Subject: High-level palletizer for our bag lines

We build and commission packing lines for powder plants, and most of our customers still stack bags by hand. We need our own high-level bag palletizer, about 20 a year. It should be a mid-priced machine: sturdy and easy to repair, without luxury.

Bags weigh 25 to 50 kg, measure 600 x 400 mm when filled, and arrive bulging, one behind the other, from a conveyor 1,000 mm above the floor. We need 1,000 bags an hour over two shifts. They go five to a layer on pallets of 1,200 x 1,000 mm, 144 to 162 mm high. Finished stacks reach 2,000 kg and 1,800 mm, pallet included. Trucks bring empty pallets in stacks of eight and collect the full ones; the machine must feed the empties itself.

The machine with its bag feed must fit a floor area of 10 x 10 m, under roof steel at 4.6 m, and weigh no more than 9.5 t empty. The site gives 400 V three-phase, with 24 kW for all the motors together, and air at 6 bar. The air is full of fine powder.

People have to get up to the bags to clear faults, so access must follow ISO 14122-3. We supply the control cabinet and put an interlocked fence round the machine. Fitters must be able to work under anything that lifts.

Our works has welding, machining, sheet-metal work, assembly and painting. Nearby suppliers do castings, forgings, plastics, heat treatment, plating and grinding, and we buy drives, pneumatics and other catalogue parts from the usual distributors.

Please send us a design that we can build from.

# The design

## What 1,000 bags an hour asks

A bag every 3.6 s is a layer every 18 s. Five 600 x 400 mm bags fill a 1,200 x 1,000 mm pallet as two rows: three bags turned crosswise and two lengthwise.

- Turning: 1.4 s to bring a bag in, 1.0 s to grip, turn and release, and 1.0 s to return empty. Three turned bags and two straight ones take 3 x 3.4 + 2 x 1.4 = 13 s.
- Pushing: 2 m each way at 0.8 m/s, with the blade's lift and drop, takes about 7 s a row with its ramps, or 14 s a layer.

Bags wait 1.5 s a row while the blade crosses the grouping belt. Otherwise these run side by side, so 13 + 3 = 16 s fits into 18 s. The heaviest loads are a 250 kg layer and a 2,000 kg stack.

## Folding the machine into 10 x 10 m

The rollers under the pallet stand at 840 mm, with the lift carriage, its motor and its buffers below. An 1,800 mm stack then reaches 2,640 mm. The layer plates' underside is at 2,826 mm, which leaves 186 mm, and the bag belts run at 2,870 mm.

Bags therefore climb about 1.9 m. At 18 degrees on rough-top belt that takes two 3 m inclines.

| Choice | Taken | Alternative, and why it loses |
|---|---|---|
| Feed | inclines, 90 degree roller curve, level belts | In one straight line the machine is 13.3 m long |
| Layer release | two plates that part, 680 mm each in about 1 s | One plate must travel 1.36 m, takes twice as long and drags all the bags one way |
| Lift | carriage on four chains in a tower | Scissor arms as long as the 1.65 m carriage can't rise 1.75 m, so two pairs must be stacked |
| Blade guides | two 40 mm rods | 25 mm rods let the blade give 6.4 mm (below) |

## Flat bags, turned bags

Bulging bags make leaning stacks. A short belt hangs upside down over the lower incline and presses each 50 kg bag to about 140 mm. Its mouth is 98 mm wider than its outlet, so that a bag is drawn in. It hangs on 300 mm links and rests on two stop screws; a thicker bag swings it up. Every bag loads its hanger welds, nearly five million times a year on two shifts. Ribs back the frame's flange there, and a gusset braces each long hanger lug. I estimate a stress range of 56 MPa, still to be tested. By EN 1993-1-9 a gusset this long bears only about 41 without end, so the joint must be strengthened first.

The curve has 20 rollers. The 18 in the bend are tapered, and their axles tilt 1.8 degrees to keep the bed level.

The turner hangs over its belt. Its paddles close to 356 mm and pinch the 400 mm bag. The spindle runs in two taper roller bearings.

## Pushing a row without tipping the blade

A blade sweeps each row off the grouping belt at 2,870 mm, over a dead plate at 2,862 mm and onto the plates at 2,852 mm, always a step down. Raised 200 mm, it clears the next bags by 70 mm on its way back.

The rated 1,730 N acts 475 mm below the guide bushes. Each 40 mm rod sees 1,730 x 475 / 2 / 6,283 = 65 MPa, and the blade gives 1.0 mm at the bags. With 25 mm rods it would be 268 MPa and 6.4 mm.

## Dropping the layer

Three squaring plates close on the layer, then the plates part to a 1,364 mm opening. The first layer falls 100 to 118 mm. Four 40 x 20 x 3 ribs carry each plate. The most loaded one takes about 380 N over the middle 1,000 mm of a 1,340 mm span, which gives 45 MPa. A smooth lower skin lets the lift press each layer flat against it. The force of this press on the ribs is still to be worked out.

## Lifting two tonnes

Four 16B chains share about 23 kN, or 5.8 kN each against a breaking load of 60 kN. Stubs pass the load to the carriage beams 65 mm from the chains, so the beams hardly bend. Each roller side carries 10 kN between stubs 1,350 mm apart: 69 MPa, counting only its 180 x 5 web.

A counterweight of nearly 0.5 t balances the carriage and a little of the load. Without it the motor would have only 1 kN left for friction and starting, and the 24 kW limit rules out a larger one.

## Drives: needed against given

Friction values are my assumptions: 0.35 to 0.4 for sliding bags and belts, 0.05 for pallets on rollers.

| Axis | Needs | Has |
|---|---|---|
| Incline, five bags | 250 x 9.81 x (sin 18 + 0.35 cos 18) = 1.6 kN | 113 N m / 52.5 mm = 2.2 kN |
| Flattener, about 100 kg | about 300 N m | 465 N m, two cylinders |
| Turner, 90 degrees in 0.4 s | 4.2 kg m² x 39 rad/s² + 33 = 197 N m | 230 N m peak, 115 rated |
| Pusher, five bags | 0.4 x 2.45 = 1.0 kN | 1.73 kN |
| Sliding plates | 1.0 kN | 78 N m / 38.6 mm = 2.0 kN |
| Lift | about 19 kN | 1,860 N m / 77.2 mm = 24 kN |
| Pallet rollers | 0.05 x 20 = 1.0 kN | 113 N m / 38 mm = 3.0 kN |

The turner's inertia is 2.2 kg m² for the bag and an allowance of 2 for head and paddles. The servo's rotor, times 25², must be added. The lift's brake holds 110 x 40 / 0.0772 = 57 kN.

## Making twenty a year

Twenty machines don't repay patterns or dies, so nearly everything is sawn, cut, folded and welded. Hollow section keeps the frames stiff within the mass limit.

| Pieces | Material | Process and what it asks |
|---|---|---|
| Platform, tower, gantry, carriage | S235 tube | sawn, some drilled, welded; square or mitred ends |
| Belt and roller frames, treads | S235 sheet, 3 to 5 mm | laser cut and folded; inside radius 1.25 thicknesses |
| Curve sides and guides | S235 sheet | laser cut and rolled |
| Lugs, links, feet, counterweight | S235 plate | cut flat; link holes reamed for bushes |
| Plates and blade that touch bags | stainless 304 | cut or folded, then welded to their ribs, yokes or bearers |
| Belt drums | steel pipe, S355 hubs | sawn; hubs turned and welded, shafts clamped in afterwards |
| Turner spindle and housing | C45 | turned, bearing seats ground |
| Guide rods and pallet tines | hardened shaft steel | sawn, chamfered, tapped |

Motors, bearings, chains, belts, rollers, cylinders and keyed shafting are bought. Against the powder, the guide blocks have double seals and scrapers, and the rod bushes run without oil.

## Feeding empty pallets

Tines hold the stack, set it on the rollers, then lift it again by its second pallet, and the lowest one runs out. Position transmitters on both lifters stop the tines at the right height.

## Cables, hoses and the order of building

One terminal box on the deck serves the nine upper motors; a second, near the floor, meets your cabinet's cables. Between them, motor cables and signal cables run in separate bundles. Drag chains feed the pusher and the carriage.

The platform goes up first, then the front half of the tower, the carriage and the rear half, which closes round it. Chains and sliding plates follow, then belts, turner, gantry, curve, inclines, pallet tracks and magazine. Guardrails and stair come last, before the wiring. Chains and conveyor belts have screw take-ups, idlers or shims. For work under the carriage, two 30 mm pins go through opposite posts, and the lift runs only with both in their rack. Under a full stack each pin puts 11.5 kN on a 56 x 15 mm follower web, 153 mm from its beam: 224 MPa, against a yield of 235, so these webs must be deepened.

## Check against the brief

| Target | Verdict |
|---|---|
| 1,000 bags an hour | to be tested; the sums give 16 s of work in 18 s, but the pallet change has to be added |
| 25 to 50 kg bags, handed over at 1,000 mm | 50 kg to be tested at the turner, which needs at least 86% of its peak torque; the belt starts at about 965 mm |
| 2,000 kg, 1,800 mm stacks | height met, with 186 mm to spare; 2,000 kg holds in the sums above, load test to come |
| Eight empties | they fit; loading by truck to be tested |
| Trucks collect full stacks | open: the outfeed holds one, and seven layers of 50 kg bags, the most that 2,000 kg allows with the pallet, take 2.1 minutes; it must grow unless your trucks can keep up |
| 10 x 10 m, 4.6 m | met: 9.1 x 8.7 m, 4.11 m high |
| 9.5 t | about 8.3 t by estimate; to be weighed |
| 24 kW, 400 V, 6 bar | 400 V and 6 bar met by the parts' ratings; the motors' rated output is 24.0 kW, with nothing spare, so with losses their draw can pass the limit and must be capped |
| ISO 14122-3 | missed, see below |
| Powder, two shifts | to be tested; part lives aren't worked out, and nothing is rated for explosive dust: please tell me whether the powders can explode |
| Work under anything that lifts | missed: the carriage has pins (not yet for a full stack) and an interlock, but counterweight, blade, flattener and magazine lifter have no mechanical lock; before release, each must get a pin or prop that holds its full load; where each one bears, and how the controls know that it is in, is still to be worked out |
| Mid price | not costed |

The stair has ten rises of 240.5 mm, under the 250 mm limit, and the front rail stands 1,104 mm above the deck. At 55 degrees the stair counts as a stepladder, so a flatter one must be drawn or ruled out. But only the front edge has a guardrail. The left end, the rear edge and the gaps of 0.3 to 0.4 m on either side of the infeed belt must be closed before anyone uses the deck. Rows, cables and hoses cross the rear edge, and the air line climbs over the left end, so barriers that let them through are still to be worked out. The curve and the upper incline, up to 2.87 m high, lie beyond the deck and need a platform too.

Other weak spots:

- The lift has no fall arrester, and a single tie chain holds its front pair of chains. Before release, the carriage must get a device that catches it, full stack and all, when a chain or the drive fails. Its trip speed, its catching force and what it grips are still to be worked out.
- Turner and pusher rely on your fence.
- The curve's guides are welded for one bag width.
- Trucks load the magazine from the rear, over a 1,080 mm screen and the lifter, which is still to be tried with the site's own trucks.

design.py (build123d, millimetres) builds the pieces and their assembly, and ends with product, the parts list, where each made piece names the folder of its shop programs. Its other words: bodies: what moves as one, the first standing still; joins: how the copies of a body hold; joints: a tree, each at 0 in the pose drawn; loops: pins that close a linkage; couples: gears, screws, belts and cables; cables: drawn only; order: each copy with the way it comes from, and how far; show: about six seconds of the product at work; stands: false if it is held, hung or bolted down; mounted: what a wall, door or bench holds; carries: the load of its use; yearly: how many are made in a year; spec: the ratings, loads, sizes and flows of such a product; drives: what moves each axis; tools: tool points with their payload. Part 1 of 6:

FILE: design.py
"""High-level bag palletizer: inclines, flattener, curve, turner, pusher, sliding plates, lift and pallet magazine."""
import math
import re
from collections import namedtuple
from itertools import product as every

from build123d import *

X, Y, Z = Vector(1, 0, 0), Vector(0, 1, 0), Vector(0, 0, 1)
BOTH = (-1, 1)


def hollow(w, h, wall):
    return {"type": "box", "w": w, "h": h, "wall": wall, "r": 1.5 * wall}


# Stock sections
TUBE_200, TUBE_120, TUBE_80, TUBE_60 = hollow(200, 200, 8), hollow(120, 120, 6), hollow(80, 80, 5), hollow(60, 60, 4)
TUBE_50, TUBE_40, TUBE_50X70 = hollow(50, 50, 3), hollow(40, 40, 3), hollow(50, 70, 3)
TUBE_120X180, TUBE_80X160, TUBE_80X120, TUBE_120X100 = hollow(120, 180, 6), hollow(80, 160, 6), hollow(80, 120, 6), hollow(120, 100, 4)
TUBE_140, TUBE_120X260, TUBE_200X100, TUBE_40X20 = hollow(140, 140, 6), hollow(120, 260, 5), hollow(200, 100, 5), hollow(40, 20, 3)
TAPPED_140, TAPPED_120X180 = hollow(140, 140, 10), hollow(120, 180, 10)  # their walls take M10 threads
PIPE_38, PIPE_28 = ({"type": "tube", "d": d, "wall": 2.5} for d in (38, 28))
PIPE_82 = {"type": "tube", "d": 82.5, "wall": 5}
BAR_16, BAR_25, BAR_30, BAR_40 = ({"type": "round", "d": d} for d in (16, 25, 30, 40))
SQUARE_40 = {"type": "rect", "w": 40, "h": 40}
FLAT_30, FLAT_35, FLAT_40, FLAT_60 = ({"type": "rect", "w": w, "h": h} for w, h in ((30, 20), (35, 15), (40, 25), (60, 20)))
BEND = 1.25  # inside radius of every fold, in thicknesses
SETBACK = BEND + 1  # from a fold's tangent to the flange's outside, in thicknesses
CLEAR = {5: 5.5, 6: 6.6, 8: 9, 10: 11, 12: 13.5, 16: 17.5}  # ISO 273 clearance holes
SUNK_HEAD = 22.4  # ISO 10642 M10
KEYS = {25: (8, 7, 4, 32), 50: (14, 9, 5.5, 56)}  # DIN 6885 by shaft: width, height, depth in the shaft, length
HOIST_KEY_L, PUSH_KEY_L = 330, 160  # each runs through a gearbox's hollow shaft and the next sprocket, whose set screw holds it
LEAD_IN = 1  # chamfer on the ends of shafts and guide rods
END_FIXING = {25: (10, 28, 40, 6), 50: (16, 42, 70, 10)}  # by shaft: DIN 332 end thread and its hole's depth; its washer's diameter and thickness
COLLARS = {25: (45, 15, 6, 5), 50: (78, 19, 8, 8)}  # clamp collars by shaft: outside, width, screw, and its head's seat from the slit
HUB_PROUD, CASE_BOSS = 2, 6  # a hollow shaft beyond its gearcase, inboard and outboard

# Platform
DECK_L, DECK_W, DECK_Z, DECK_T = 5200, 2300, 2400, 5
FLOOR_Z = DECK_Z + DECK_T
LEG, BEAM_W, BEAM_H, FOOT, FOOT_T, CAP_T = 140, 120, 180, 240, 12, 10
LEG_X, BEAM_X = ((-w / 2, -DECK_L / 2, w / 2 - DECK_L) for w in (LEG, BEAM_W))
LEG_Y, BEAM_Y = ((w / 2, DECK_W - w / 2) for w in (LEG, BEAM_W))
JOIST_X = tuple(-DECK_L * k / 8 for k in (1, 2, 3, 5, 6, 7))  # under the seams and middles of the deck plates
HOSE_HOLE_Z = (120, 2150)  # the air line runs up inside the far front leg
KNEE = 130  # knee brace, along its middle
ARM_L = 1040  # the outrigger under the infeed's tail
PAD_T, DECK_PAD_T, SHOE_T, PAD_BOLTS = 15, 20, 10, 50
THICK_T, HEAVY_T = 20, 25  # plates that take an M16 thread or a follower's collar; chain anchors and stops

# Guardrail and stair
POST, POST_Y, POST_PITCH, POST_TOP = 50, 30, 1235, 3530
POST_FOOT, POST_FOOT_T, LID_T = (116, 90), 12, 3
POST_BOLTS = [(x, y) for x in (-42, 42) for y in (22, 76)]  # y counts from the deck's edge
RAIL_Z = (3490, 3130, 2775)  # the top rail stands at least 1,100 over the deck plates, to ISO 14122-3
TOE_Z, TOE_H = 2415, 95
STAIR_ANGLE, STAIR_W, STAIR_HEAD, STAIR_TOE = 55, 740, 100, 1728
STRINGER_H, STRINGER_W, STRINGER_T = 165, 60, 6
TREADS = 9
TREAD_D, TOP_TREAD_D, TREAD_T = 188, 253, 3
RISE = FLOOR_Z / (TREADS + 1)
NOSING, NOSING_STUDS = (45, 30, 2, 720), 30  # depth, drop, thickness, length; the studs' pitch
STAIR_BOLT_Z = (2275, 2345)
STAIR_POSTS = ((50, POST_TOP), (760, 2600), (1470, 1640))  # x and top
STAIR_FOOT_BOLTS, HEAD_SCREWS, HEAD_BLOCK_T = 95, (35, 13), 30
HANDRAIL_ANGLE, HANDRAIL_Z = 53, (3460, 3070, 2680)

# Belt conveyors: x runs from the head drum to the tail drum, z = 0 is their axes' height
LINE_Y, BELT_Z, DRUM_R, BELT_T = 1620, 2870, 51, 3
DRUM_Z = BELT_Z - DRUM_R - BELT_T
NARROW, MIDDLE, WIDE = 600, 900, 1200  # between the side frames
LONG, SHORT, NOSE = 3020, 1100, 70  # drum centres; frame beyond a drum
SIDE_T, SIDE_FLANGE, SIDE_LOW, LONG_TOP, SHORT_TOP = 4, 50, -126, 64, 46
GUIDE_H, GUIDE_T, BED_T, BED_H = 195, 3, 3, 25
V_GUIDE, BED_GAP, LAGGING_GAP = (13, 7.5, 8), 14, 20  # K13 strip under each belt: root, tip, height; its track in bed and drum
LONG_TAIL, TAKE_UP = 3000, (-13, 32)  # a long belt's tail drum, and how far it slides
TAKE_UP_T, TAKE_UP_SLOTS, TAKE_UP_Z = 12, (-58, 22), -80
SIDE_RIB_X, SIDE_RIB_T = 2390, 5
ROW_STOP = (-60, 230)  # lower and upper edge of the wall at the grouping belt's head
MOTOR_OFF, CHAIN_OFF, CHAIN_END, SHAFT_OFF = 82, 62, 94, 42  # gearmotor, sprocket, its shaft's end and a plain end, outside a side frame
DRUM_GAP, HUB_GAP = 25, 15  # a drum's tube and its hub, inside the side frame
LOCKING, LOCKING_SCREWS = (25, 50, 45), 19  # the locking assembly in each hub: bore, outside, length
HUB_D = PIPE_82["d"] - 2 * PIPE_82["wall"] - 0.2
STAY_X, STAY_OFF = (250, 1350), 32  # guide stays, from a drum and from the side frame's inner face
ARM_EYE = (130, -90)  # a torque arm's eye, from its shaft
INFEED_X = -2245
TURNING_X = INFEED_X - SHORT - 2 * NOSE - 5
GROUPING_X = TURNING_X - SHORT - 2 * NOSE - 5
INCLINE_ANGLE, INCLINE_Y = 18, 2675
STAND_AT = (260, 740, 2850)  # trestles, level distance from the head drum
INCLINE_MOTOR = (416, -470)  # level distance and height from the head drum
GUARD_OFF, GUARD_BOSSES = 100, (100, 180)  # the chain guard outside its side frame, and its screws along the chain
LEVEL_H, PLUG_T = 40, 15  # levelling foot and the tapped plate above it
INCLINE_STEP = LONG + 2 * NOSE + 5

# Flattener, in the lower incline's frame
FLAT_X, FLAT_GAP, LINK_L, LINK_LOW, LINK_SWING, LINK_LEVER = 500, 80, 300, 50, 38.5, 147
FLAT_Z = 2 * (DRUM_R + BELT_T) + FLAT_GAP
FLAT_LUGS, FLAT_POSTS = (130, 970), (130, 1950)
FLAT_RIBS = (100, 160, 812, 880)  # in each side frame, they back the flange under the mouth's lug and under the gusset of the outlet's lug
LINK_SET, GAP_TURNS, GAP_LUG = 15.5, 14, 64  # the stop screws hold the outlet at 140 for 50 kg bags; so many turns back, at FLAT_GAP
LINK_FLOAT = 2  # the right pivots locate the links; the left lugs stand back by this, and their bushes float on longer shoulders

# Roller curve: angles run from the outlet back to the inlet
CURVE_X, CURVE_R, CURVE_STUB = 1120, 940, 245
CURVE_OUT, CURVE_IN = CURVE_R + NARROW / 2, CURVE_R - NARROW / 2
CURVE_LOW, CURVE_H, CURVE_T, CURVE_TOP = 2740, 185, 4, BELT_Z + 2
CURVE_TILT, STRAIGHT_R, SEAT_WASHER = 1.8, 36, (17, 5)  # the axles fall outward by half the rollers' taper, so that the bed is level
TRANSFER, TRANSFER_TIE = (-308, -175), -220  # the plate between the last roller and the infeed belt, and its bearer
AXLE_SHIM, SHIM_SAG = 1, 0.04  # shims fill the room at each axle's outer end; on the rolled side they bear with their rim
CURVE_PITCH, AXLE_L = 5, NARROW - AXLE_SHIM
CURVE_ROLLERS = [CURVE_PITCH * (k + 0.5) for k in range(90 // CURVE_PITCH)]
GROOVE_AT, GROOVE_R, CORD = (1160, 1135), 29, 6
STUB_AT = [GROOVE_AT[1] * math.sin(math.radians(CURVE_PITCH / 2))]
STUB_AT.append(STUB_AT[0] + 2 * GROOVE_AT[0] * math.sin(math.radians(CURVE_PITCH / 2)))
CURVE_LEGS, CURVE_LEG_R = (10, 47, 84), (CURVE_OUT - 18, CURVE_IN + 18)
CURVE_TIE_Z, CURVE_RUNG_Z = (2438, 880), (2010, 740)
CURVE_DRIVE, CURVE_CHAIN_R, CURVE_MOTOR_Z = 30, 1205, 2634
CURVE_GUIDE_Z, CURVE_GUIDE_H, CURVE_LIP = 2900, 130, 25
CURVE_MOUTH = (20, 180, 20)  # each guide flares at the inlet to outside the incline's lane: straight, flare, angle
STAY_ROD_L, STAY_ROD_Z = 60, 3005
TRIM_Z, TRIM_SCREW_Z, TRIM_STUB_SCREWS, TRIM_SCREWS = 2875, 2900, range(45, 240, 60), range(2, 90, 16)  # the strip along the outer side
CURVE_STAY_R = (math.sqrt(CURVE_OUT ** 2 - 20 ** 2) - 20, CURVE_IN + 20)

# Turner
TURNER_X, TURNER_TOP = TURNING_X + SHORT / 2, 3480
TURNER_POST = (295, MIDDLE / 2 + 30)
TURNER_BOLTS, PILLAR_AT, PILLAR_H = 48, 95, 120
HOUSING_D, HOUSING_L, HOUSING_FLANGE, HOUSING_BOLTS = 95, 130, 160, 65
TAPER = (40, 68, 19, 14.5)  # 32008: bore, outside, width, cup width
SEAL_W, DUST_RING_T, SPINDLE_NECK, SPINDLE_FLANGE, SPINDLE_BOLTS = 8, 0.3, 48, 100, 37
SPINDLE_STEPS = (15, 124, 240, 258, 298)  # tops of flange, neck, seats, thread and keyed end
HEAD_Z, PADDLE_AT, PADDLE_Z, PADDLE_EARS = 3250, 200, 3130, 100
SERVO_BOLTS, SERVO_PILOT = 46, 110

# Pivots and cylinders
LUG_T, LUG_R, PIN, PIN_PLAY = 15, 18, 12, 0.4  # shoulder screws, 12 x 16
LEVER_T, PIVOT_BUSH = 12, 18  # with the flange of its bush, a lever is as wide as a lug
CRANK, CRANK_SWING, SHORT_LUG, LONG_LUG = 72, 85, 45, HEAD_Z - PADDLE_Z
SWING_SHUT, SWING_STROKE, SWING_SPARE = 320, 100, 1.5  # 63 mm cylinder: eye to eye, stroke, unused at each end
TRANSMITTER = (16, 14)  # along a cylinder's barrel: width and height
CHECK_VALVE = (22, 25)  # screwed into a cylinder's port: diameter and height
Bush = namedtuple("Bush", "piece bore outside length flange thick bolts screw")
ROD_BUSH, BLADE_BUSH = Bush("Rod bush", 25, 40, 104, 50, 8, 18, 5), Bush("Blade bush", 40, 60, 140, 75, 10, 27.5, 8)
# guides: from its axis to each guide rod; ports: the way they face; locked: they have pilot check valves; measured: it has a position transmitter
Ram = namedtuple("Ram", "word bore stroke side body cap bolts screw collar rod out guides bush ports locked measured speed", defaults=(False, 300))
RAM = Ram("Ram", 63, 150, 75, 271, 40, 56.5, 8, 45, 20, 37, 130, ROD_BUSH, Y, False)  # ISO 15552; its stroke ends at the layer's size
BLADE_RAM = Ram("Blade", 63, 200, 75, 321, 40, 56.5, 8, 45, 20, 37, 300, BLADE_BUSH, -Y, True)  # ISO 15552
LIFTER = Ram("Lifter", 100, 225, 112, 363, 48, 89, 10, 55, 25, 51, 130, ROD_BUSH, Y, True, True, 100)  # ISO 15552
FORK = Ram("Fork", 50, 80, 65.5, 125, 14, 46.5, 8, 0, 16, 37, 380, ROD_BUSH, X, False)  # ISO 21287, with an extended rod
GUIDE_ROD_L, BLADE_ROD_L, TINE_L = 330, 365, 270

# Tower, lift and gantry, about the tower's middle
TOWER_X, PALLET_Y = GROUPING_X + SHORT / 2, 3580
TOWER_POST = (890, 890)
POST_FACE = TOWER_POST[1] - 100
GANTRY_Z, GANTRY_X, GANTRY_FRONT, GANTRY_BACK = 3340, 810, 450 - PALLET_Y, 960
GANTRY_LOW = GANTRY_Z - BEAM_H
FLANGE_BOLTS = [(x, y) for x in (5, 70) for y in (-135, 135)]  # gantry to tower post
LIFT_TOP, LIFT_LIMIT, LIFT_TRAVEL = 1750, 1770, 1820  # the first layer's height, the top limit, and the buffers
LIFT_HEAD_Z, LIFT_PITCHES = 2520, 190
STRIKER, STRIKER_AT, CARRIAGE_END_H = (56, 10), (978, 718), 130  # the pads that meet the top buffers
LIMIT_AT, LIMIT_T = (-1019, 650), 4  # the brackets of top limit and home sensor, beside the carriage's way
LIFT_CREEP = 50  # the home sensor trips this far above the bottom buffers
FOOT_SLIDE_L, FOOT_SLOTS, FOOT_TAKE_UP, FOOT_LUG = 360, 141, (-5, 27), 192  # a foot bearing's slide, how far it goes down, and its screw's lug
FOOT_COLLARS, COLLAR_FLANGE = (-540, 0, 540), (130, 10)  # on the front foot shaft
TIE_IDLER, TIE_SLOT, TIE_HUB = (100, 42.7), (35, 140), 24  # two idlers spread the tie chain: their place with a new chain, their slots, half their width
LIFT_PAD_T, LIFT_BEARING_X, LIFT_CHAIN_X, TIE_CHAIN_X, LIFT_MOTOR_X = 40, 825, 740, 895, 1010
LIFT_ARM = (200, -150)  # the lift gearbox's torque eye
LIFT_BAR_X, LIFT_BAR_L, FOLLOWER_R, FOLLOWER_COLLAR, FOLLOWER_Z, SILL = 950, LIFT_TRAVEL + 200, 26, 24, 32, (925, 130)
CARRIAGE_Z, CARRIAGE_Y, CARRIAGE_END = 490, 545, 968
WEIGHT, WEIGHT_Z, WEIGHT_BAR_Y = (1380, 340, 40), 2290, -POST_FACE - 70
WEIGHT_PLAY, WEIGHT_GRIP = 4, 22  # the chains place the weight and its forks only limit its sway: their room all round a guide bar, and their reach over it
LOCK_Z, LOCK_PIN_L, LOCK_GRIP, LOCK_COLLAR = 2105, 400, 100, (72, 10)  # for work under the raised carriage, pins go through two opposite posts
RACK_Z, RACK_D, RACK_HOLES = 900, 85, [(-45, 45), (45, 45)]  # where those pins are parked
CABLE_HOLE, POST_HOLE_Z, BEAM_HOLE_X = 50, 190, 700
DUCT, DUCT_Z = (1950, 170, 55), 250  # over the cables on the front right post
LIFT_DRAG = (560, 860)  # the carriage's tow arm, and the plane of its drag chain

# Sliding plates, squaring plates and pusher
PLATE_Z, PLATE_L, PLATE_W, PLATE_T, PLATE_TRAVEL = 2852, 678, 1120, 4, 680
PLATE_RAIL_Y, PLATE_RAIL_L, PLATE_BEAM_L, PLATE_BLOCKS = 670, 2720, 3160, (70, 610)
PLATE_RIBS, PLUG_WELDS = range(68, 615, 182), range(-450, 451, 180)
SKIN_T, SKIN_BEVEL = 2, 30  # the sliding plates' smooth underside
RAIL, RAIL_WAIST, RAIL_PITCH, RAIL_BORE = (28, 26), 20.5, 80, (14, 12)  # size 30 profile rail to ISO 12090, counterbored for M8
BLOCK, BLOCK_STEEL, BLOCK_GAP, BLOCK_BOLTS, BLOCK_THREAD = (97.4, 60, 45), 70, 6, 20, 10  # its block: length, width, and height over the rail's foot
RAIL_H, SKID_T = FLAT_40["h"] + BLOCK[2], 12
TRIP = 25  # an end sensor stands this far beyond a block's middle, so that it trips in about the last 10 mm
TRIP_Z = 40  # the pusher's end sensors over the gantry, where they see a block but not the skid
PLATE_UNDER = PLATE_Z - PLATE_T - TUBE_40X20["h"]
PLATE_RAIL_Z = PLATE_UNDER - SKID_T - RAIL_H
PLATE_CHAIN = (1460, PLATE_RAIL_Y + 70, PLATE_RAIL_Z + 105)
DEAD_Z, DEAD_FROM, DEAD_TO = 2862, 2130 - PALLET_Y, -510
SQUARE_Z, SQUARE_X, SQUARE_Y, MOUNT_TAIL = 2980, 815, 715, 180
PUSH_TRAVEL, PUSH_HOME, PUSH_RAIL_L = 2000, 900 - PALLET_Y, 2350
PUSH_SHAFT_Y, PUSH_CENTRES, PUSH_CHAIN_X, PUSH_BLOCKS = 650 - PALLET_Y, 2616.2, 905, 110
PUSH_SKID_L, PUSH_RIB = 330, (1680, 240, 80, 6)  # the rib round the front of the pusher's beam: length, height, width, thickness
BLADE, BLADE_FLANGE, BLADE_AXIS = (1200, 290, 4), 80, 45  # its rods stand this far behind its face
BLADE_RIB_T, BLADE_RIB_OFF = 6, 40  # a rib on each side of each rod
PUSH_GUARD, PUSH_GUARD_X, PUSH_GUARD_NOSE = (2420, 200, 45), 919, 73  # length, height, depth; its outer face; its reach in front of the shaft
PUSH_GUARD_SCREWS, CHEEK_SCREWS, GUARD_SCREW_Z = (-1000, -400, 1000), (-50, 70), -78
SHIELD_T, SHIELD_X, SHIELD_TOP, SHAFT_NOTCH = 3, (560, 944), 3595, 18  # the wall behind the touch panel
TRAY, TRAY_Z, TOW_PLATE = (1250, 110, 3, 40), 3175, (80, 44)  # the pusher's drag chain
SHUT_LUG_H, SHUT_LUG_Y = 26, 600  # the buffer between the sliding plates, under their skids

# Pallet conveyors and magazine
PALLET_Z, ROLLER_R, ROLLER_PITCH, TRACK = 840, 38, 150, 540  # for ISO 6780 pallets, 1200 x 1000, 144 to 162 high
TRACK_LOW, TRACK_TOP, TRACK_T, TRACK_CHAIN_Y, TRACK_BEAM_Z = 690, 870, 5, -517, 550
ROLLERS = {"outfeed": 8, "carriage": 11, "magazine": 20}
TRACK_MOTOR_X, SNUB, SNUB_T = 225, (-88, 17), 8  # the motor from the first roller, and the fixed snub idler from the motor
JOCKEY_X, JOCKEY_SLOT, CHAIN_SAG = 90, (-12, 20), 0.02  # the other idler rises in a slot to tension the slack run
JOCKEY_Z = {"outfeed": -7, "carriage": -3, "magazine": 2.5}  # with a new chain
CARRIAGE_EYES = (-600, -170)  # a pallet's leading edge slows the rollers to a creep at the second, and brakes them at the first
OUTFEED_EYES = (-560, -450)  # the second slows a pallet to a creep; the first sees its corner block for as long as it stands at the stop
TRACK_EYE_Z, PALLET_STOP_H = 910, 20  # the stop meets a pallet's bottom boards, below its fork openings
TRACK_FLANGE, COVER_H, COVER_T, KERB_Z = 38, 200, 2, 855.5
KERB_SLOT = 10  # a kerb's screws pass through slots along the side, which take up the scatter of their pitch
MAGAZINE_X, MAGAZINE_LEG, MAGAZINE_H, MAGAZINE_RAIL_Z = -750, (600, 650), 1295, 345
LIFTER_Z, LIFTER_POST, TINE_Z, SECOND_PALLET = 1065, 195, 1163, -100  # this far down, the tines enter the second pallet with 23 to spare
FORK_POCKET = (50, 340, -60)  # room for a truck's forks: from, to, and its floor below the tines
HANGER_X, HANGER_Z = 290, (670, 1100)  # the frame that ties both lifters together under the rollers
STACK_GUIDE_X, STACK_GUIDE_Z, STACK_GUIDE_L = 230, 905, 1400
STACK_LOW_Z = 1352  # in a raised stack, two eyes see the second pallet's deck or the third one's bottom board
GATE_H = 180  # the magazine's way out, over the rollers
HOPPER, HOPPER_Z, HOPPER_FLARE, RAMP_T = (608, 505), (PALLET_Z + GATE_H, 1300), (110, 20), 10  # half the room for a pallet; flare: length and angle
SCREEN_AT, SCREEN_L, SCREEN_H, SCREEN_ARM_Z, SCREEN_ARMS = (-2800, 4500), 900, 1080, 1280, (540, 1150)

# Bought drive parts
BUFFER_H, BUFFER_GAP = 30, 30.2  # its height, and the room it has
BUFFER_SCREWS = [(x, y) for x in (42, 88) for y in (-18, 18)]
CHAIN_08B, CHAIN_16B = (12.7, 8.51, 7.2, 17, 11.8), (25.4, 15.88, 16.2, 36, 21)  # ISO 606: pitch, roller, tooth width, width, plate height
TEETH, SPROCKET_HUB, IDLER_HUB = 19, 24, 15
CONNECTOR_L, CONNECTOR_SCREWS = 36, {CHAIN_08B: (8, -18, 6), CHAIN_16B: (13, -34, 8)}  # beside and behind the chain, and their thread
UCP205, UCP210 = (25, 36.5, 140, 38, 105, 16, 34, 13), (50, 57.2, 206, 60, 159, 21, 62, 20)  # bore, height, length, width, bolts, foot, ring, hole
UCFL_BOLTS, UCFL_T = 99, 14
BELT_CASE, PUSH_CASE, LIFT_CASE = (70, 110, 20), (95, 130, 0), (118, 210, 25)  # hollow-shaft gearcases: half size, width, and the motor's offset
GEAR_H, GEAR_FOOT_T, GEAR_SPROCKET = 90, 16, 16  # foot-mounted gearmotor: shaft height, foot, shoulder to chain
GEAR_BOLTS = [(x, z) for x in (-76, 76) for z in (-30, -140)]
SHIM_T, SHIMS, LIFT_SHIM_T = 3, 2, 2  # shims are taken out as a chain wears
GEAR_RISE = PAD_T + SHIMS * SHIM_T + GEAR_H  # from a motor base's underside to the shaft
BASE_EARTH, BOX_EARTH, SENSOR_T = (-135, 110), (322, 0), 6  # earth screws and sensor brackets
SENSOR_SLOT = 20  # the sliding plates' sensors sit this much lower in their brackets, so that the skid passes outside their field
LIFT_SHAFT_Y = POST_FACE - LIFT_PAD_T - LIFT_SHIM_T - UCP210[1]
# the front loops have two connectors each, the rear ones one
LIFT_FOOT_Z = {s: LIFT_HEAD_Z - ((LIFT_PITCHES - TEETH) * CHAIN_16B[0] + count * CONNECTOR_L) / 2 for s, count in zip(BOTH, (2, 1))}
PUSH_SHAFT_Z = GANTRY_Z + PAD_T + UCP205[1]

STEEL, S355, C45, STAINLESS = "mild steel S235", "structural steel S355", "steel C45", "stainless steel 304"
GREY, YELLOW, DARK, RED, BLACK = "#cfd2d3 paint", "#eaa823 paint", "#464c52 paint", "#5a2028 paint", "black paint"
BRIGHT, BRUSHED, ZINC = "bright steel", "stainless steel", "zinc steel"

PIECES = {}


def named(make):
    """make_bolt_m12x25 builds the piece "Bolt M12x25"."""
    return re.sub(r"\bm(?=\d)", "M", make.__name__[5:].replace("_", " ").capitalize())


def made(material=STEEL, finish=GREY):
    def enter(make):
        PIECES[named(make)] = {"folder": make.__name__[5:], "material": material, "finish": finish}
        return make
    return enter


def bought(name, material=None, finish=None, grams=None, **more):
    def enter(make):
        data = {"bought": name, "material": material, "finish": finish, "grams": grams, **more}
        PIECES[named(make)] = {key: value for key, value in data.items() if value is not None}
        return make
    return enter


def thread(d, start, end, male=False, pitch=None):
    return {"male": male, "d": d, "pitch": pitch or {5: 0.8, 6: 1, 8: 1.25, 10: 1.5, 12: 1.75, 16: 2}[d], "from": list(start), "to": list(end)}


def sin(angle):
    return math.sin(math.radians(angle))


def cos(angle):
    return math.cos(math.radians(angle))


def tan(angle):
    return math.tan(math.radians(angle))


def polar(radius, angle, centre=(0, 0)):
    return (centre[0] + radius * cos(angle), centre[1] + radius * sin(angle))


def at(origin, z=Z, x=None):
    """The place whose own z and x axes point the given ways."""
    z = Vector(z)
    return Location(Plane(origin, x if x is not None else Y if abs(z.X) > 0.99 else X - z * z.X, z))


def span(x0, x1, y0, y1):
    return [(x0, y0), (x1, y0), (x1, y1), (x0, y1)]


def centred(length, width):
    return span(-length / 2, length / 2, -width / 2, width / 2)


def four(x, y, d):
    return [(i * x, j * y, d) for i, j in every(BOTH, BOTH)]


def rod(start, way, d, length):
    return Solid.make_cylinder(d / 2, length, Plane(start, z_dir=way))


def block(x0, x1, y0, y1, z0, z1):
    return Solid.make_box(x1 - x0, y1 - y0, z1 - z0, Plane((x0, y0, z0)))


def sawn(stock, length, start=0, end=0, holes=()):
    """A length of stock along z, mitred across its width. holes: (mouth, way, diameter, depth)."""
    with BuildPart() as bar:
        reach = stock.get("w", stock.get("d")) if start or end else 0
        with BuildSketch(Plane.XY.offset(-reach)):
            if "d" in stock:
                Circle(stock["d"] / 2)
                if "wall" in stock:
                    Circle(stock["d"] / 2 - stock["wall"], mode=Mode.SUBTRACT)
            elif "wall" in stock:
                RectangleRounded(stock["w"], stock["h"], stock["r"])
                RectangleRounded(stock["w"] - 2 * stock["wall"], stock["h"] - 2 * stock["wall"], stock["r"] - stock["wall"], mode=Mode.SUBTRACT)
            else:
                Rectangle(stock["w"], stock["h"])
        extrude(amount=length + 2 * reach)
        if reach:
            split(bisect_by=Plane((0, 0, 0), z_dir=(-tan(start), 0, 1)))
            split(bisect_by=Plane((0, 0, length), z_dir=(tan(end), 0, -1)))
        if holes:
            add([rod(*hole) for hole in holes], mode=Mode.SUBTRACT)
    return bar.part


def flat(outline, thick, holes=(), corner=0, slots=()):
    """A cut plate on z = 0. holes: (x, y, diameter); slots along x: (x, y, length, width)."""
    with BuildPart() as plate:
        with BuildSketch() as blank:
            with BuildLine():
                Polyline(*outline, close=True)
            make_face()
            if corner:
                fillet(blank.vertices(), corner)
            for x, y, d in holes:
                with Locations((x, y)):
                    Circle(d / 2, mode=Mode.SUBTRACT)
            for x, y, length, width in slots:
                with Locations((x, y)):
                    SlotOverall(length, width, mode=Mode.SUBTRACT)
        extrude(amount=thick, dir=Z)
    return plate.part


def folded(outline, thick, flanges, holes=(), slots=(), drilled=()):
    """A web on z = 0 with flanges (from, to, height, angle) along its edges, the web to their left; a positive angle folds up."""
    web = flat(outline, thick, holes, slots=slots)
    with BuildPart() as sheet:
        add(web)
        for a, b, height, angle in flanges:
            run, up, turn = Vector(b) - Vector(a), math.copysign(1, angle), abs(angle)
            inner, outer, leg = BEND * thick, SETBACK * thick, height - SETBACK * thick

            def spot(radius, swept, on=0):
                return (radius * sin(swept) + on * cos(swept), thick / 2 + up * (inner + thick / 2 - radius * cos(swept) + on * sin(swept)))

            with BuildSketch(Plane(Vector(a), run.cross(Z), -run)):
                with BuildLine():
                    for radius in (inner, outer):
                        ThreePointArc(spot(radius, 0), spot(radius, turn / 2), spot(radius, turn))
                    Polyline(spot(inner, turn), spot(inner, turn, leg), spot(outer, turn, leg), spot(outer, turn))
                    Line(spot(inner, 0), spot(outer, 0))
                make_face()
            extrude(amount=run.length, dir=run.normalized())
        if drilled:
            add([rod(*hole) for hole in drilled], mode=Mode.SUBTRACT)
    return sheet.part


def channel(length, width, thick, flange, holes=(), drilled=()):
    """A folded channel along x, centred, with its flanges up."""
    a, b, c, d = centred(length, width - 2 * SETBACK * thick)
    return folded([a, b, c, d], thick, [(a, b, flange, 90), (c, d, flange, 90)], holes, drilled=drilled)


def tray(outline, thick, depth, angle, holes=()):
    """A web folded along all its edges, with open corners."""
    corners = [Vector(p) for p in outline]
    edges = [(a + (b - a).normalized() * thick, b - (b - a).normalized() * thick) for a, b in zip(corners, corners[1:] + corners[:1])]
    return folded(corners, thick, [(a, b, depth, angle) for a, b in edges], holes)


def rolled(radius, height, thick, lead=0, holes=(), flare=0):
    """A strip rolled to a quarter circle of that inside radius, from -y to +x, after a straight lead.
    holes: (mouth, way, diameter, depth); flare: its far end is folded outward (1) or inward (-1)."""
    straight, length, angle = CURVE_MOUTH
    a, b, c, d = span(0, straight, 0, height)
    mouth = at((radius, 0, 0), X) * folded([a, b, c, d], thick, [(b, c, length, flare * angle)]) if flare else None
    with BuildPart() as strip:
        with BuildSketch():
            Circle(radius + thick)
            Circle(radius, mode=Mode.SUBTRACT)
            Rectangle(2 * radius, 2 * radius, align=(Align.MIN, Align.MAX), mode=Mode.INTERSECT)
            if lead:
                with Locations((0, -radius)):
                    Rectangle(lead, thick, align=(Align.MAX, Align.MAX))
        extrude(amount=height)
        if flare:
            add(mouth)
        if holes:
            add([rod(*hole) for hole in holes], mode=Mode.SUBTRACT)
    return strip.part


def turned(profile, holes=()):
    """A body of revolution about z from its (radius, z) outline."""
    with BuildPart() as body:
        with BuildSketch(Plane.XZ):
            with BuildLine():
                Polyline(*profile, close=True)
            make_face()
        revolve(axis=Axis.Z)
        if holes:
            add([rod(*hole) for hole in holes], mode=Mode.SUBTRACT)
    return body.part


def line_shaft(d, start, end, tapped=False):
    """One length of keyed shafting along z; its DIN 6885 keyway runs from end to end on the +x side."""
    width, _, depth, _ = KEYS[d]
    with BuildPart() as shaft:
        with BuildSketch(Plane.XY.offset(start)):
            Circle(d / 2)
        extrude(amount=end - start)
        chamfer(shaft.edges().filter_by(GeomType.CIRCLE), LEAD_IN)
        add(block(d / 2 - depth, d, -width / 2, width / 2, start, end), mode=Mode.SUBTRACT)
        if tapped:
            add(rod((0, 0, end), -Z, *END_FIXING[d][:2]), mode=Mode.SUBTRACT)
    return shaft.part


def end_thread(d, end):
    screw, depth, _, _ = END_FIXING[d]
    return [thread(screw, (0, 0, end), (0, 0, end - depth))]


def disc(d, thick, bore):
    with BuildPart() as plate:
        with BuildSketch():
            Circle(d / 2)
            Circle(bore / 2, mode=Mode.SUBTRACT)
        extrude(amount=thick)
    return plate.part


def ring(bore, outside, z0, z1):
    return turned(span(bore / 2, outside / 2, z0, z1))


def keyway(bore, z0, z1):
    """The room for a key in a hub, on its +x side."""
    width, height, depth, _ = KEYS[bore]
    return block(0, bore / 2 - depth + height + 0.3, -width / 2, width / 2, z0, z1)


def pitch_radius(chain):
    return chain[0] / 2 / sin(180 / TEETH)


def connector_screws(chain):
    x, y, d = CONNECTOR_SCREWS[chain]
    return [(s * x, y, d) for s in BOTH]


def tip_radius(chain):
    return pitch_radius(chain) + 0.2 * chain[0]


# ---------------------------------------------------------------- platform, guardrail and stair

GUARD_POSTS = [[end + way * k * POST_PITCH for k in range(3)] for end, way in ((LEG_X[0], -1), (LEG_X[2], 1))]
STRINGER_Y = (STRINGER_W, STRINGER_W + STAIR_W)  # the webs' inner faces
STAIR_BOLT_Y = (STRINGER_Y[0] - 35, STRINGER_Y[1] + 35)
LEG_L = DECK_Z - FOOT_T - CAP_T


@made()
def make_foot_plate():
    # for M16 floor anchors; the leg stands on its fourth corner
    return flat(centred(FOOT, FOOT), FOOT_T, [(x, y, d) for x, y, d in four(90, 90, 18) if (x, y) != (90, -90)], 4)


@made()
def make_rear_foot_plate():
    return flat(centred(FOOT + 20, FOOT + 20), FOOT_T, four(100, 100, 18), 4)


@made()
def make_end_foot_plate():
    return flat(span(-80, 80, -80, 135), FOOT_T, [(0, 107, 18)], 4)


@made()
def make_corner_leg():
    return sawn(TUBE_140, LEG_L)


@made()
def make_stair_leg():
    return sawn(TAPPED_140, LEG_L, holes=[((LEG / 2, STAIR_BOLT_Y[0] - LEG / 2, z - FOOT_T), -X, 10, 11) for z in STAIR_BOLT_Z])


@made()
def make_cable_leg():
    return sawn(TUBE_140, LEG_L, holes=[((s * LEG / 2, 0, z - FOOT_T), -X * s, 50, 7) for s, z in zip((1, -1), HOSE_HOLE_Z)])


@made()
def make_middle_leg():
    return sawn(TUBE_140, DECK_Z - BEAM_H - FOOT_T)


@made()
def make_leg_cap():
    return flat(centred(LEG, LEG), CAP_T, [(x, y - LEG / 2, 10) for x, y in POST_BOLTS], 9)


@made()
def make_front_beam():
    spots = [(y - BEAM_W / 2, BEAM_H / 2, post + x + DECK_L - LEG) for panel in GUARD_POSTS for post in panel[1:] for x, y in POST_BOLTS]
    return sawn(TAPPED_120X180, DECK_L - 2 * LEG, holes=[(spot, -Y, 10, 11) for spot in spots])


@made()
def make_rear_beam():
    return sawn(TUBE_120X180, DECK_L - 2 * LEG)


@made()
def make_cross_beam():
    return sawn(TUBE_120X180, DECK_W - 2 * BEAM_W)


@made()
def make_end_beam():
    return sawn(TUBE_120X180, DECK_W - 2 * LEG)


@made()
def make_stair_beam():
    return sawn(TAPPED_120X180, DECK_W - 2 * LEG, holes=[((-BEAM_W / 2, z - DECK_Z + BEAM_H / 2, STAIR_BOLT_Y[1] - LEG), X, 10, 11) for z in STAIR_BOLT_Z])


@made()
def make_joist():
    return sawn(TUBE_80X160, DECK_W - 2 * BEAM_W)


@made()
def make_knee_brace():
    return sawn(TUBE_120X100, KNEE, 45, -45)


@made()
def make_deck_plate():
    return flat(centred(DECK_W - BEAM_W, DECK_L / 4 - 10), DECK_T)  # tread pattern left off


@made()
def make_outrigger_arm():
    return sawn(TUBE_80X120, ARM_L - 40, 0, 45)


@made()
def make_outrigger_end():
    return sawn(TUBE_80X120, NARROW + SIDE_FLANGE, -45, 45)


@made()
def make_outrigger_tray():
    return flat(centred(ARM_L - 90, NARROW + SIDE_FLANGE - 80), 3)


@made()
def make_deck_pad():
    return flat(centred(140, 60), DECK_PAD_T, [(s * PAD_BOLTS, 0, 12) for s in BOTH], 4)


@made(finish=YELLOW)
def make_guard_post():
    return sawn(TUBE_50, POST_TOP - LID_T - DECK_Z - POST_FOOT_T)


@made(finish=YELLOW)
def make_guard_foot():
    return flat(span(-POST_FOOT[0] / 2, POST_FOOT[0] / 2, 0, POST_FOOT[1]), POST_FOOT_T, [(*spot, CLEAR[10]) for spot in POST_BOLTS], 4)


@made(finish=YELLOW)
def make_post_lid():
    return flat(centred(POST, POST), LID_T, corner=4.5)


@made(finish=YELLOW)
def make_top_rail():
    return sawn(PIPE_38, POST_PITCH - POST)


@made(finish=YELLOW)
def make_knee_rail():
    return sawn(PIPE_28, POST_PITCH - POST)


@made(finish=YELLOW)
def make_toe_board():
    return flat(centred(2 * POST_PITCH + POST, TOE_H), 3, corner=3)


def stair_edge(x):
    """The height of a stringer's upper edge."""
    return DECK_Z - (x - STAIR_HEAD) * tan(STAIR_ANGLE)


SLOPE, SLOPE_UP = Vector(cos(STAIR_ANGLE), 0, -sin(STAIR_ANGLE)), Vector(sin(STAIR_ANGLE), 0, cos(STAIR_ANGLE))


def stair_post_foot(x):
    """The height of a post's lower end."""
    return min(DECK_Z + POST_FOOT_T, stair_edge(x) + POST_FOOT_T / cos(STAIR_ANGLE))


STAIR_SEATS = [Vector(x, 0, stair_post_foot(x)) - SLOPE_UP * POST_FOOT_T for x, _ in STAIR_POSTS[1:]]
STAIR_FOOT_SPOTS = [seat + SLOPE * s * STAIR_FOOT_BOLTS for seat, s in every(STAIR_SEATS, BOTH)]


def stringer(angle):
    """A stringer as seen from the front, folded along both edges and the head."""
    back = SETBACK * STRINGER_T
    upper = lambda x: (x, stair_edge(x) - back / cos(STAIR_ANGLE))
    lower = lambda x: (x, stair_edge(x) - (STRINGER_H - back) / cos(STAIR_ANGLE))
    heel, brow = lower(0)[1] / tan(STAIR_ANGLE), (upper(0)[1] - DECK_Z + back) / tan(STAIR_ANGLE)
    outline = [lower(back), (heel, 0), (STAIR_TOE, 0), upper(STAIR_TOE), upper(brow - back / tan(STAIR_ANGLE)), (back, DECK_Z)]
    edges = [(lower(back + 2), lower(heel - 10)), (upper(STAIR_TOE - 2), upper(brow + 9)), ((back, DECK_Z), (back, lower(back)[1] + 2))]
    holes = [((0, z, STRINGER_T / 2 + math.copysign(35 - STRINGER_T / 2, angle)), X, CLEAR[10], STRINGER_T) for z in STAIR_BOLT_Z]
    across = STRINGER_T / 2 + math.copysign(POST_Y - STRINGER_T / 2, angle)
    holes += [((spot.X, spot.Z, across), (-SLOPE_UP.X, -SLOPE_UP.Z, 0), CLEAR[10], STRINGER_T) for spot in STAIR_FOOT_SPOTS]
    return folded(outline, STRINGER_T, [(a, b, STRINGER_W, angle) for a, b in edges], drilled=holes)


@made()
def make_front_stringer():
    return stringer(90)


@made()
def make_rear_stringer():
    return stringer(-90)


def tread(depth, riser):
    a, b, c, d = span(-depth, -SETBACK * TREAD_T, 0, STAIR_W)
    return folded([a, b, c, d], TREAD_T, [(b, c, 35, -90), (d, a, riser, 90)])  # chequer plate, its pattern left off


@made()
def make_tread():
    return tread(TREAD_D, RISE - 3)


@made()
def make_top_tread():
    return tread(TOP_TREAD_D, RISE - 3)


@bought("anti-slip stair nosing, studded aluminium angle 45 x 30 x 2, 720 long", "aluminium", "aluminium", 290)
def make_stair_nosing():
    depth, drop, thick, length = NOSING
    with BuildPart() as nosing:
        with BuildSketch(Plane.XZ):
            Polygon((thick, thick), (thick - depth, thick), (thick - depth, 0), (0, 0), (0, thick - drop), (thick, thick - drop), align=None)
        extrude(amount=length / 2, both=True)
        with BuildSketch(Plane((-depth / 2, 0, thick))):
            with GridLocations(depth / 2.5, NOSING_STUDS, 2, length // NOSING_STUDS):
                Circle(5)
        extrude(amount=1)
    return nosing.part


@made()
def make_head_block():
    # it fills a stringer's head under the upper post
    heel, web = STRINGER_T - STAIR_POSTS[0][0], POST_Y - STRINGER_T
    return flat([(heel, -30), (-heel, -30), (-heel, web), (heel + 8, web), (heel, web - 8)], HEAD_BLOCK_T, four(*HEAD_SCREWS, 8))


@made(S355, YELLOW)
def make_upper_post_foot():
    return flat(centred(90, 60), POST_FOOT_T, four(*HEAD_SCREWS, CLEAR[8]), 4)


@made(finish=YELLOW)
def make_upper_stair_post():
    x, top = STAIR_POSTS[0]
    return sawn(TUBE_50, top - LID_T - stair_post_foot(x))


@made(finish=YELLOW)
def make_middle_stair_post():
    x, top = STAIR_POSTS[1]
    return sawn(TUBE_50, top - LID_T - stair_post_foot(x), -STAIR_ANGLE)


@made(finish=YELLOW)
def make_lower_stair_post():
    x, top = STAIR_POSTS[2]
    return sawn(TUBE_50, top - LID_T - stair_post_foot(x), -STAIR_ANGLE)


@made(S355, YELLOW)
def make_stair_post_foot():
    return flat(centred(2 * STAIR_FOOT_BOLTS + 36, 56), POST_FOOT_T, [(s * STAIR_FOOT_BOLTS, 0, CLEAR[10]) for s in BOTH], 4)


HANDRAIL_L = (STAIR_POSTS[1][0] - STAIR_POSTS[0][0] - POST) / cos(HANDRAIL_ANGLE)


@made(finish=YELLOW)
def make_handrail():
    return sawn(PIPE_38, HANDRAIL_L, HANDRAIL_ANGLE, HANDRAIL_ANGLE)


@made(finish=YELLOW)
def make_stair_rail():
    return sawn(PIPE_28, HANDRAIL_L, HANDRAIL_ANGLE, HANDRAIL_ANGLE)


@made(finish=RED)
def make_stool_leg():
    return sawn(TUBE_40, 420)


@made(finish=RED)
def make_stool_rail():
    return sawn(TUBE_40, 240)


@made(finish=BLACK)
def make_stool_seat():
    return folded(centred(340, 340), 2, [(*[Vector(x, -170).rotate(Axis.Z, 90 * k) for x in (-168, 168)], 30, -90) for k in range(4)])


# ---------------------------------------------------------------- belt conveyors

def side_frame(x0, x1, top, notches, drums=(), holes=(), drilled=()):
    """A side channel, seen from outside. Each shaft drops in through a notch (from, to); the bearings of the drums named slide in slots."""
    low, high = SIDE_LOW + SETBACK * SIDE_T, top - SETBACK * SIDE_T
    edge = [p for a, b in sorted(notches, reverse=True) for p in ((b, high), (b, -16), (a, -16), (a, high))]
    left, right = (x + s * 2 * NOSE * any(a < x + s * NOSE < b for a, b in notches) for x, s in ((x0, 1), (x1, -1)))
    flanges = [((x0, low), (x1, low), SIDE_FLANGE, 90), ((right, high), (left, high), SIDE_FLANGE, 90)]
    slots = [(x + s * UCFL_BOLTS / 2, 0, 28, CLEAR[12]) for x in drums for s in BOTH]
    return folded([(x0, low), (x1, low), (x1, high), *edge, (x0, high)], SIDE_T, flanges, holes, slots, drilled)


TAKE_UP_BOLTS = [x + sum(TAKE_UP) / 2 for x in TAKE_UP_SLOTS]  # from the tail drum


def half_side_frame(way, tail=False):
    """Half of a long side, which runs that way from its drum."""
    ends, stays = sorted((-way * NOSE, way * LONG / 2)), [((way * x, LONG_TOP, STAY_OFF), -Y, CLEAR[10], SIDE_T) for x in STAY_X]
    if not tail:
        return side_frame(*ends, LONG_TOP, [(-22, 22)], [0], drilled=stays)
    notch = sorted(way * (LONG - LONG_TAIL - x - 15 * s) for x, s in zip(TAKE_UP, BOTH))
    return side_frame(*ends, LONG_TOP, [notch], holes=[(way * (LONG - LONG_TAIL - x), TAKE_UP_Z, CLEAR[12]) for x in TAKE_UP_BOLTS], drilled=stays)


@made()
def make_left_side_frame():
    return half_side_frame(1)


@made()
def make_right_side_frame():
    return half_side_frame(-1)


@made()
def make_left_tail_frame():
    return half_side_frame(1, tail=True)


@made()
def make_right_tail_frame():
    return half_side_frame(-1, tail=True)

@made()
def make_tail_slide():
    # it carries a tail bearing; the tension screw pushes it, and two bolts clamp it
    outline = [(-100, TAKE_UP_Z - 25), (65, TAKE_UP_Z - 25), (65, 40), (-65, 40), (-65, TAKE_UP_Z + 25), (-100, TAKE_UP_Z + 25)]
    slots = [(x, TAKE_UP_Z, TAKE_UP[1] - TAKE_UP[0] + CLEAR[12], CLEAR[12]) for x in TAKE_UP_SLOTS]
    return flat(outline, TAKE_UP_T, [(0, 0, 32), *[(s * UCFL_BOLTS / 2, 0, 12) for s in BOTH]], 6, slots)


def side_rib(top):
    low, high, deep = SIDE_LOW + SIDE_T, top - SIDE_T, SIDE_FLANGE - SIDE_T
    return flat([(8, low), (deep, low), (deep, high), (8, high), (0, high - 8), (0, low + 8)], SIDE_RIB_T)


@made()
def make_side_rib():
    return side_rib(LONG_TOP)


@made()
def make_short_side_frame():
    holes = [((SHORT / 2 + i * TURNER_POST[0] + j * TURNER_BOLTS, SHORT_TOP, TURNER_POST[1] - MIDDLE / 2), -Y, CLEAR[10], SIDE_T) for i, j in every(BOTH, BOTH)]
    return side_frame(-NOSE, SHORT + NOSE, SHORT_TOP, [(x - 22, x + 22) for x in (0, SHORT)], [0, SHORT], drilled=holes)


@made()
def make_splice_plate():
    return flat(centred(100, 150), 5, corner=4)


def bed_width(width):
    return (width - 20 - BED_GAP) / 2


def half_bed(centres, width):
    """The belt's guide strip runs between the folds of the two halves."""
    return channel(centres - 2 * NOSE - 10, bed_width(width), BED_T, BED_H)


@made()
def make_long_bed():
    return half_bed(LONG_TAIL, NARROW)


@made()
def make_flattener_bed():
    return half_bed(SHORT, NARROW)


@made()
def make_turning_bed():
    return half_bed(SHORT, MIDDLE)


@made()
def make_grouping_bed():
    return half_bed(SHORT, WIDE)


@made(STAINLESS, BRUSHED)
def make_row_stop():
    return tray(span(-WIDE / 2 - SIDE_T, WIDE / 2 + SIDE_T, *ROW_STOP), GUIDE_T, 40, 90)


@made()
def make_narrow_tie():
    return sawn(TUBE_50, NARROW)


@made()
def make_turning_tie():
    return sawn(TUBE_50, MIDDLE)


@made()
def make_grouping_tie():
    return sawn(TUBE_50, WIDE)


@made(finish=BRIGHT)
def make_narrow_drum():
    return sawn(PIPE_82, NARROW - 2 * DRUM_GAP)


@made(finish=BRIGHT)
def make_turning_drum():
    return sawn(PIPE_82, MIDDLE - 2 * DRUM_GAP)


@made(finish=BRIGHT)
def make_grouping_drum():
    return sawn(PIPE_82, WIDE - 2 * DRUM_GAP)


@made(S355, BRIGHT)
def make_drum_hub():
    # it stands out of the tube's end for a fillet weld; the shaft goes right through the drum, and is clamped in afterwards
    blank = ring(LOCKING[1], HUB_D, 0, LOCKING[2])
    with BuildPart() as hub:
        add(blank)
        chamfer(hub.edges().filter_by(GeomType.CIRCLE), LEAD_IN)
    return hub.part


def tail_shaft(width):
    return sawn(BAR_25, width + 2 * SHAFT_OFF)  # bright bar, h9


@made(C45, BRIGHT)
def make_narrow_tail_shaft():
    return tail_shaft(NARROW)


@made(C45, BRIGHT)
def make_turning_tail_shaft():
    return tail_shaft(MIDDLE)


@made(C45, BRIGHT)
def make_grouping_tail_shaft():
    return tail_shaft(WIDE)


@made(C45, BRIGHT)
def make_long_tail_shaft():
    return tail_shaft(NARROW + 2 * TAKE_UP_T)


def end_washer(shaft):
    screw, _, d, thick = END_FIXING[shaft]
    return disc(d, thick, CLEAR[screw])


@made(finish=BRIGHT)
def make_end_washer():
    return end_washer(25)


@made(finish=BRIGHT)
def make_lift_end_washer():
    return end_washer(50)


@made()
def make_tension_lug():
    return flat(span(-20, 20, 0, 30), 12, [(0, 11, 10)])


@made()
def make_torque_stud():
    return sawn(BAR_30, MOTOR_OFF - SIDE_T, holes=[((0, 0, MOTOR_OFF - SIDE_T), -Z, 12, 30)])


def side_guide(flare):
    """A guide with a folded top edge; flare: the end that opens toward the bags, or 0."""
    a, b, c, d = span(-LONG / 4 + 25, LONG / 4 - 25, 0, GUIDE_H - SETBACK * GUIDE_T)
    mouth = {0: [], 1: [(b, c, 115, 15)], -1: [(d, a, 115, 15)]}[flare]
    return folded([a, b, c, d], GUIDE_T, mouth + [(Vector(c) - X * GUIDE_T, Vector(d) + X * GUIDE_T, 25, 90)])


@made()
def make_side_guide():
    return side_guide(0)


@made()
def make_front_mouth_guide():
    return side_guide(1)


@made()
def make_rear_mouth_guide():
    return side_guide(-1)


@made()
def make_guide_stay():
    return sawn(TUBE_40, GUIDE_H - 10 - PLUG_T)


@made()
def make_stay_plug():
    return flat(centred(40, 40), PLUG_T, [(0, 0, 10)], 4.5)


@made()
def make_conveyor_leg():
    return sawn(TUBE_50, DRUM_Z + SIDE_LOW - DECK_Z - DECK_T - DECK_PAD_T - SHOE_T)


@made()
def make_conveyor_foot():
    return flat(centred(140, 60), SHOE_T, [(s * PAD_BOLTS, 0, CLEAR[12]) for s in BOTH], 4)


def trestle_top(section, k):
    """The height of an incline's underside over one of its trestles."""
    return DRUM_Z - section * INCLINE_STEP * sin(INCLINE_ANGLE) - STAND_AT[k] * tan(INCLINE_ANGLE) + SIDE_LOW / cos(INCLINE_ANGLE)


def trestle_leg(section, k):
    return sawn(TUBE_50, trestle_top(section, k) - LEVEL_H - PLUG_T, 0, -INCLINE_ANGLE)


@made()
def make_trestle_leg_a():
    return trestle_leg(0, 0)


@made()
def make_trestle_leg_b():
    return trestle_leg(0, 1)


@made()
def make_trestle_leg_c():
    return trestle_leg(0, 2)


@made()
def make_trestle_leg_d():
    return trestle_leg(1, 0)


@made()
def make_trestle_leg_e():
    return trestle_leg(1, 1)


@made()
def make_trestle_leg_f():
    return trestle_leg(1, 2)


@made()
def make_trestle_tie():
    return sawn(TUBE_50, STAND_AT[1] - STAND_AT[0] - 50)


@made()
def make_leg_plug():
    return flat(centred(50, 50), PLUG_T, [(0, 0, 12)], 4.5)


BASE_HOLES = [(x, -z, 10) for x, z in GEAR_BOLTS] + [(*BASE_EARTH, 6)]


@made()
def make_motor_shelf():
    return flat([(-110, 5), (110, 5), (110, 50), (345, 50), (345, 190), (-165, 190), (-165, 50), (-110, 50)], PAD_T, BASE_HOLES, 5)


@made()
def make_motor_base():
    return flat(span(-170, 100, 5, 170), PAD_T, BASE_HOLES, 5)


@made(STAINLESS, BRUSHED)
def make_motor_shim():
    return flat(span(-90, 90, 5, 170), SHIM_T, [(x, -z, CLEAR[10]) for x, z in GEAR_BOLTS], 5)


GUARD_L = math.hypot(*INCLINE_MOTOR)


@made()
def make_chain_guard():
    # over the lower incline's chain, which is within reach from the floor
    return tray(span(-65, GUARD_L + 65, -65, 65), COVER_T, GUARD_OFF - SIDE_FLANGE, -90, [(x, 0, CLEAR[6]) for x in GUARD_BOSSES])


@made()
def make_guard_boss():
    return sawn(BAR_25, GUARD_OFF - SIDE_T, holes=[((0, 0, GUARD_OFF - SIDE_T), -Z, 6, 18)])


# ---------------------------------------------------------------- flattener

LEVER_ANGLE = 90 + LINK_SWING / 2  # of a link's lever, with the flattener down
LINK_END, LEVER_END = polar(LINK_L, 180 + LINK_LOW), polar(LINK_LEVER, LEVER_ANGLE)
LINK_TUBE = polar(60, 180 + LINK_LOW)
FLAT_HANGERS = [("Long lug", FLAT_LUGS[1], SIDE_LOW - LONG_LUG), ("Short lug", FLAT_LUGS[0], SIDE_LOW - SHORT_LUG)]
FLAT_TILT = math.degrees(math.atan2(LONG_LUG - SHORT_LUG, FLAT_LUGS[1] - FLAT_LUGS[0]))  # the mouth is about 100 wider than the outlet
FLAT_DOWN = Pos(FLAT_X, 0, FLAT_Z) * Rot(0, 180 - FLAT_TILT, 0) * Pos(-SHORT, 0, 0)
FLAT_PIVOTS = [(FLAT_DOWN * Pos(x, 0, z)).position - Vector(LINK_END[0], 0, LINK_END[1]) for _, x, z in FLAT_HANGERS]
FLAT_RAIL_Z = FLAT_PIVOTS[0].Z + SHORT_LUG


def lever(ends, reamed, tapped=()):
    """Round-ended arms from a pivot at the origin, reamed for their bushes."""
    with BuildPart() as arm:
        with BuildSketch():
            for x, y in ends:
                SlotCenterPoint((x / 2, y / 2), (x, y), 2 * LUG_R)
            Circle(LUG_R + 3)
            with Locations((0, 0), *reamed):
                Circle(PIVOT_BUSH / 2, mode=Mode.SUBTRACT)
            if tapped:
                with Locations(*tapped):
                    Circle(5, mode=Mode.SUBTRACT)
        extrude(amount=LEVER_T)
    return arm.part


def lug(height):
    """A tapped pivot lug with its hole at the origin and its foot at y = -height."""
    return flat([(-LUG_R, -height), (LUG_R, -height), (LUG_R, 9), (9, LUG_R), (-9, LUG_R), (-LUG_R, 9)], LUG_T, [(0, 0, 10)])


@made()
def make_trailing_link():
    return lever([LINK_END], [LINK_END])


@made()
def make_lifting_link():
    return lever([LINK_END, LEVER_END], [LINK_END], [LEVER_END])


@made()
def make_link_tube():
    return sawn(PIPE_28, NARROW + 2 * (SIDE_FLANGE + PIN_PLAY + LUG_T - LEVER_T))


@made()
def make_short_lug():
    return lug(SHORT_LUG)


@made()
def make_long_lug():
    return lug(LONG_LUG)


@made()
def make_flattener_rib():
    return side_rib(SHORT_TOP)


@made()
def make_flattener_post():
    return sawn(TUBE_40, FLAT_RAIL_Z - LONG_TOP)


@made()
def make_flattener_rail():
    return sawn(TUBE_40, FLAT_POSTS[1] - FLAT_POSTS[0] + 40)


@made()
def make_flattener_tie():
    return sawn(TUBE_40, NARROW + 2 * (SIDE_FLANGE - 40))


# ---------------------------------------------------------------- roller curve

def radial(angle):
    return Vector(sin(angle), -cos(angle), 0)


def axle_z(radius, tapered=True):
    """The height of a curve roller's axis; each cone has its tip on the bed, at the curve's centre."""
    return CURVE_TOP - (radius * tan(CURVE_TILT) if tapered else STRAIGHT_R)


def curve_side(radius, tapped=()):
    tapered, straight = (Z * (axle_z(radius + CURVE_T / 2, kind) - CURVE_LOW) for kind in (True, False))
    holes = [(radial(a) * (radius - 1) + tapered, radial(a), CLEAR[8], CURVE_T + 2) for a in CURVE_ROLLERS]
    holes += [(Vector(-x, 1 - radius, 0) + straight, -Y, CLEAR[8], CURVE_T + 2) for x in STUB_AT]
    holes += [(radial(a) * (radius - 1) + Z * (CURVE_GUIDE_Z + 10 - CURVE_LOW), radial(a), CLEAR[8], CURVE_T + 2) for a in CURVE_LEGS]
    holes += [(spot - Z * CURVE_LOW, way, 6, CURVE_T + 2) for spot, way in tapped]
    return rolled(radius, CURVE_H, CURVE_T, CURVE_STUB, holes)


@made()
def make_outer_curve_side():
    return curve_side(CURVE_OUT, trim_screws(CURVE_OUT - 1))


@made()
def make_inner_curve_side():
    return curve_side(CURVE_IN - CURVE_T)


def trim_screws(radius):
    """Each screw of the trim strip: its place at that radius, and the way out."""
    height = Z * TRIM_SCREW_Z
    return [(height + (-x, -radius, 0), -Y) for x in TRIM_STUB_SCREWS] + [(height + radial(a) * radius, radial(a)) for a in TRIM_SCREWS]


@made()
def make_curve_trim():
    radius = CURVE_OUT + CURVE_T
    holes = [(spot - Z * TRIM_Z, way, CLEAR[6], COVER_T + 2) for spot, way in trim_screws(radius - 1)]
    holes += [(radial(a) * (radius - 1) + Z * (CURVE_GUIDE_Z + 10 - TRIM_Z), radial(a), CLEAR[8], COVER_T + 2) for a in CURVE_LEGS]
    return rolled(radius, CURVE_LOW + CURVE_H - TRIM_Z, COVER_T, CURVE_STUB, holes)


OUTER_GUIDE_R = CURVE_STAY_R[0] - 20 - GUIDE_T


@made()
def make_outer_curve_guide():
    return rolled(OUTER_GUIDE_R, CURVE_GUIDE_H, GUIDE_T, 20, flare=1)


@made()
def make_curve_guide_lip():
    with BuildPart() as lip:
        with BuildSketch():
            Circle(OUTER_GUIDE_R + CURVE_LIP)
            Circle(OUTER_GUIDE_R, mode=Mode.SUBTRACT)
            Rectangle(2 * CURVE_OUT, 2 * CURVE_OUT, align=(Align.MIN, Align.MAX), mode=Mode.INTERSECT)
        extrude(amount=GUIDE_T)
    return lip.part


@made()
def make_inner_curve_guide():
    return rolled(math.hypot(CURVE_STAY_R[1] + 20, 20), CURVE_GUIDE_H, GUIDE_T, 20, flare=-1)


@made()
def make_curve_guide_stay():
    return sawn(SQUARE_40, CURVE_GUIDE_H + 10, holes=[((20, 0, 20), -X, 8, 23)])


@made()
def make_stay_rod():
    # it is welded to its stay, for one width of bag
    return sawn(BAR_16, STAY_ROD_L)


@made(STAINLESS, BRUSHED)
def make_transfer_plate():
    return flat(span(*TRANSFER, 5 - NARROW / 2, NARROW / 2 - 5), BED_T, corner=5)
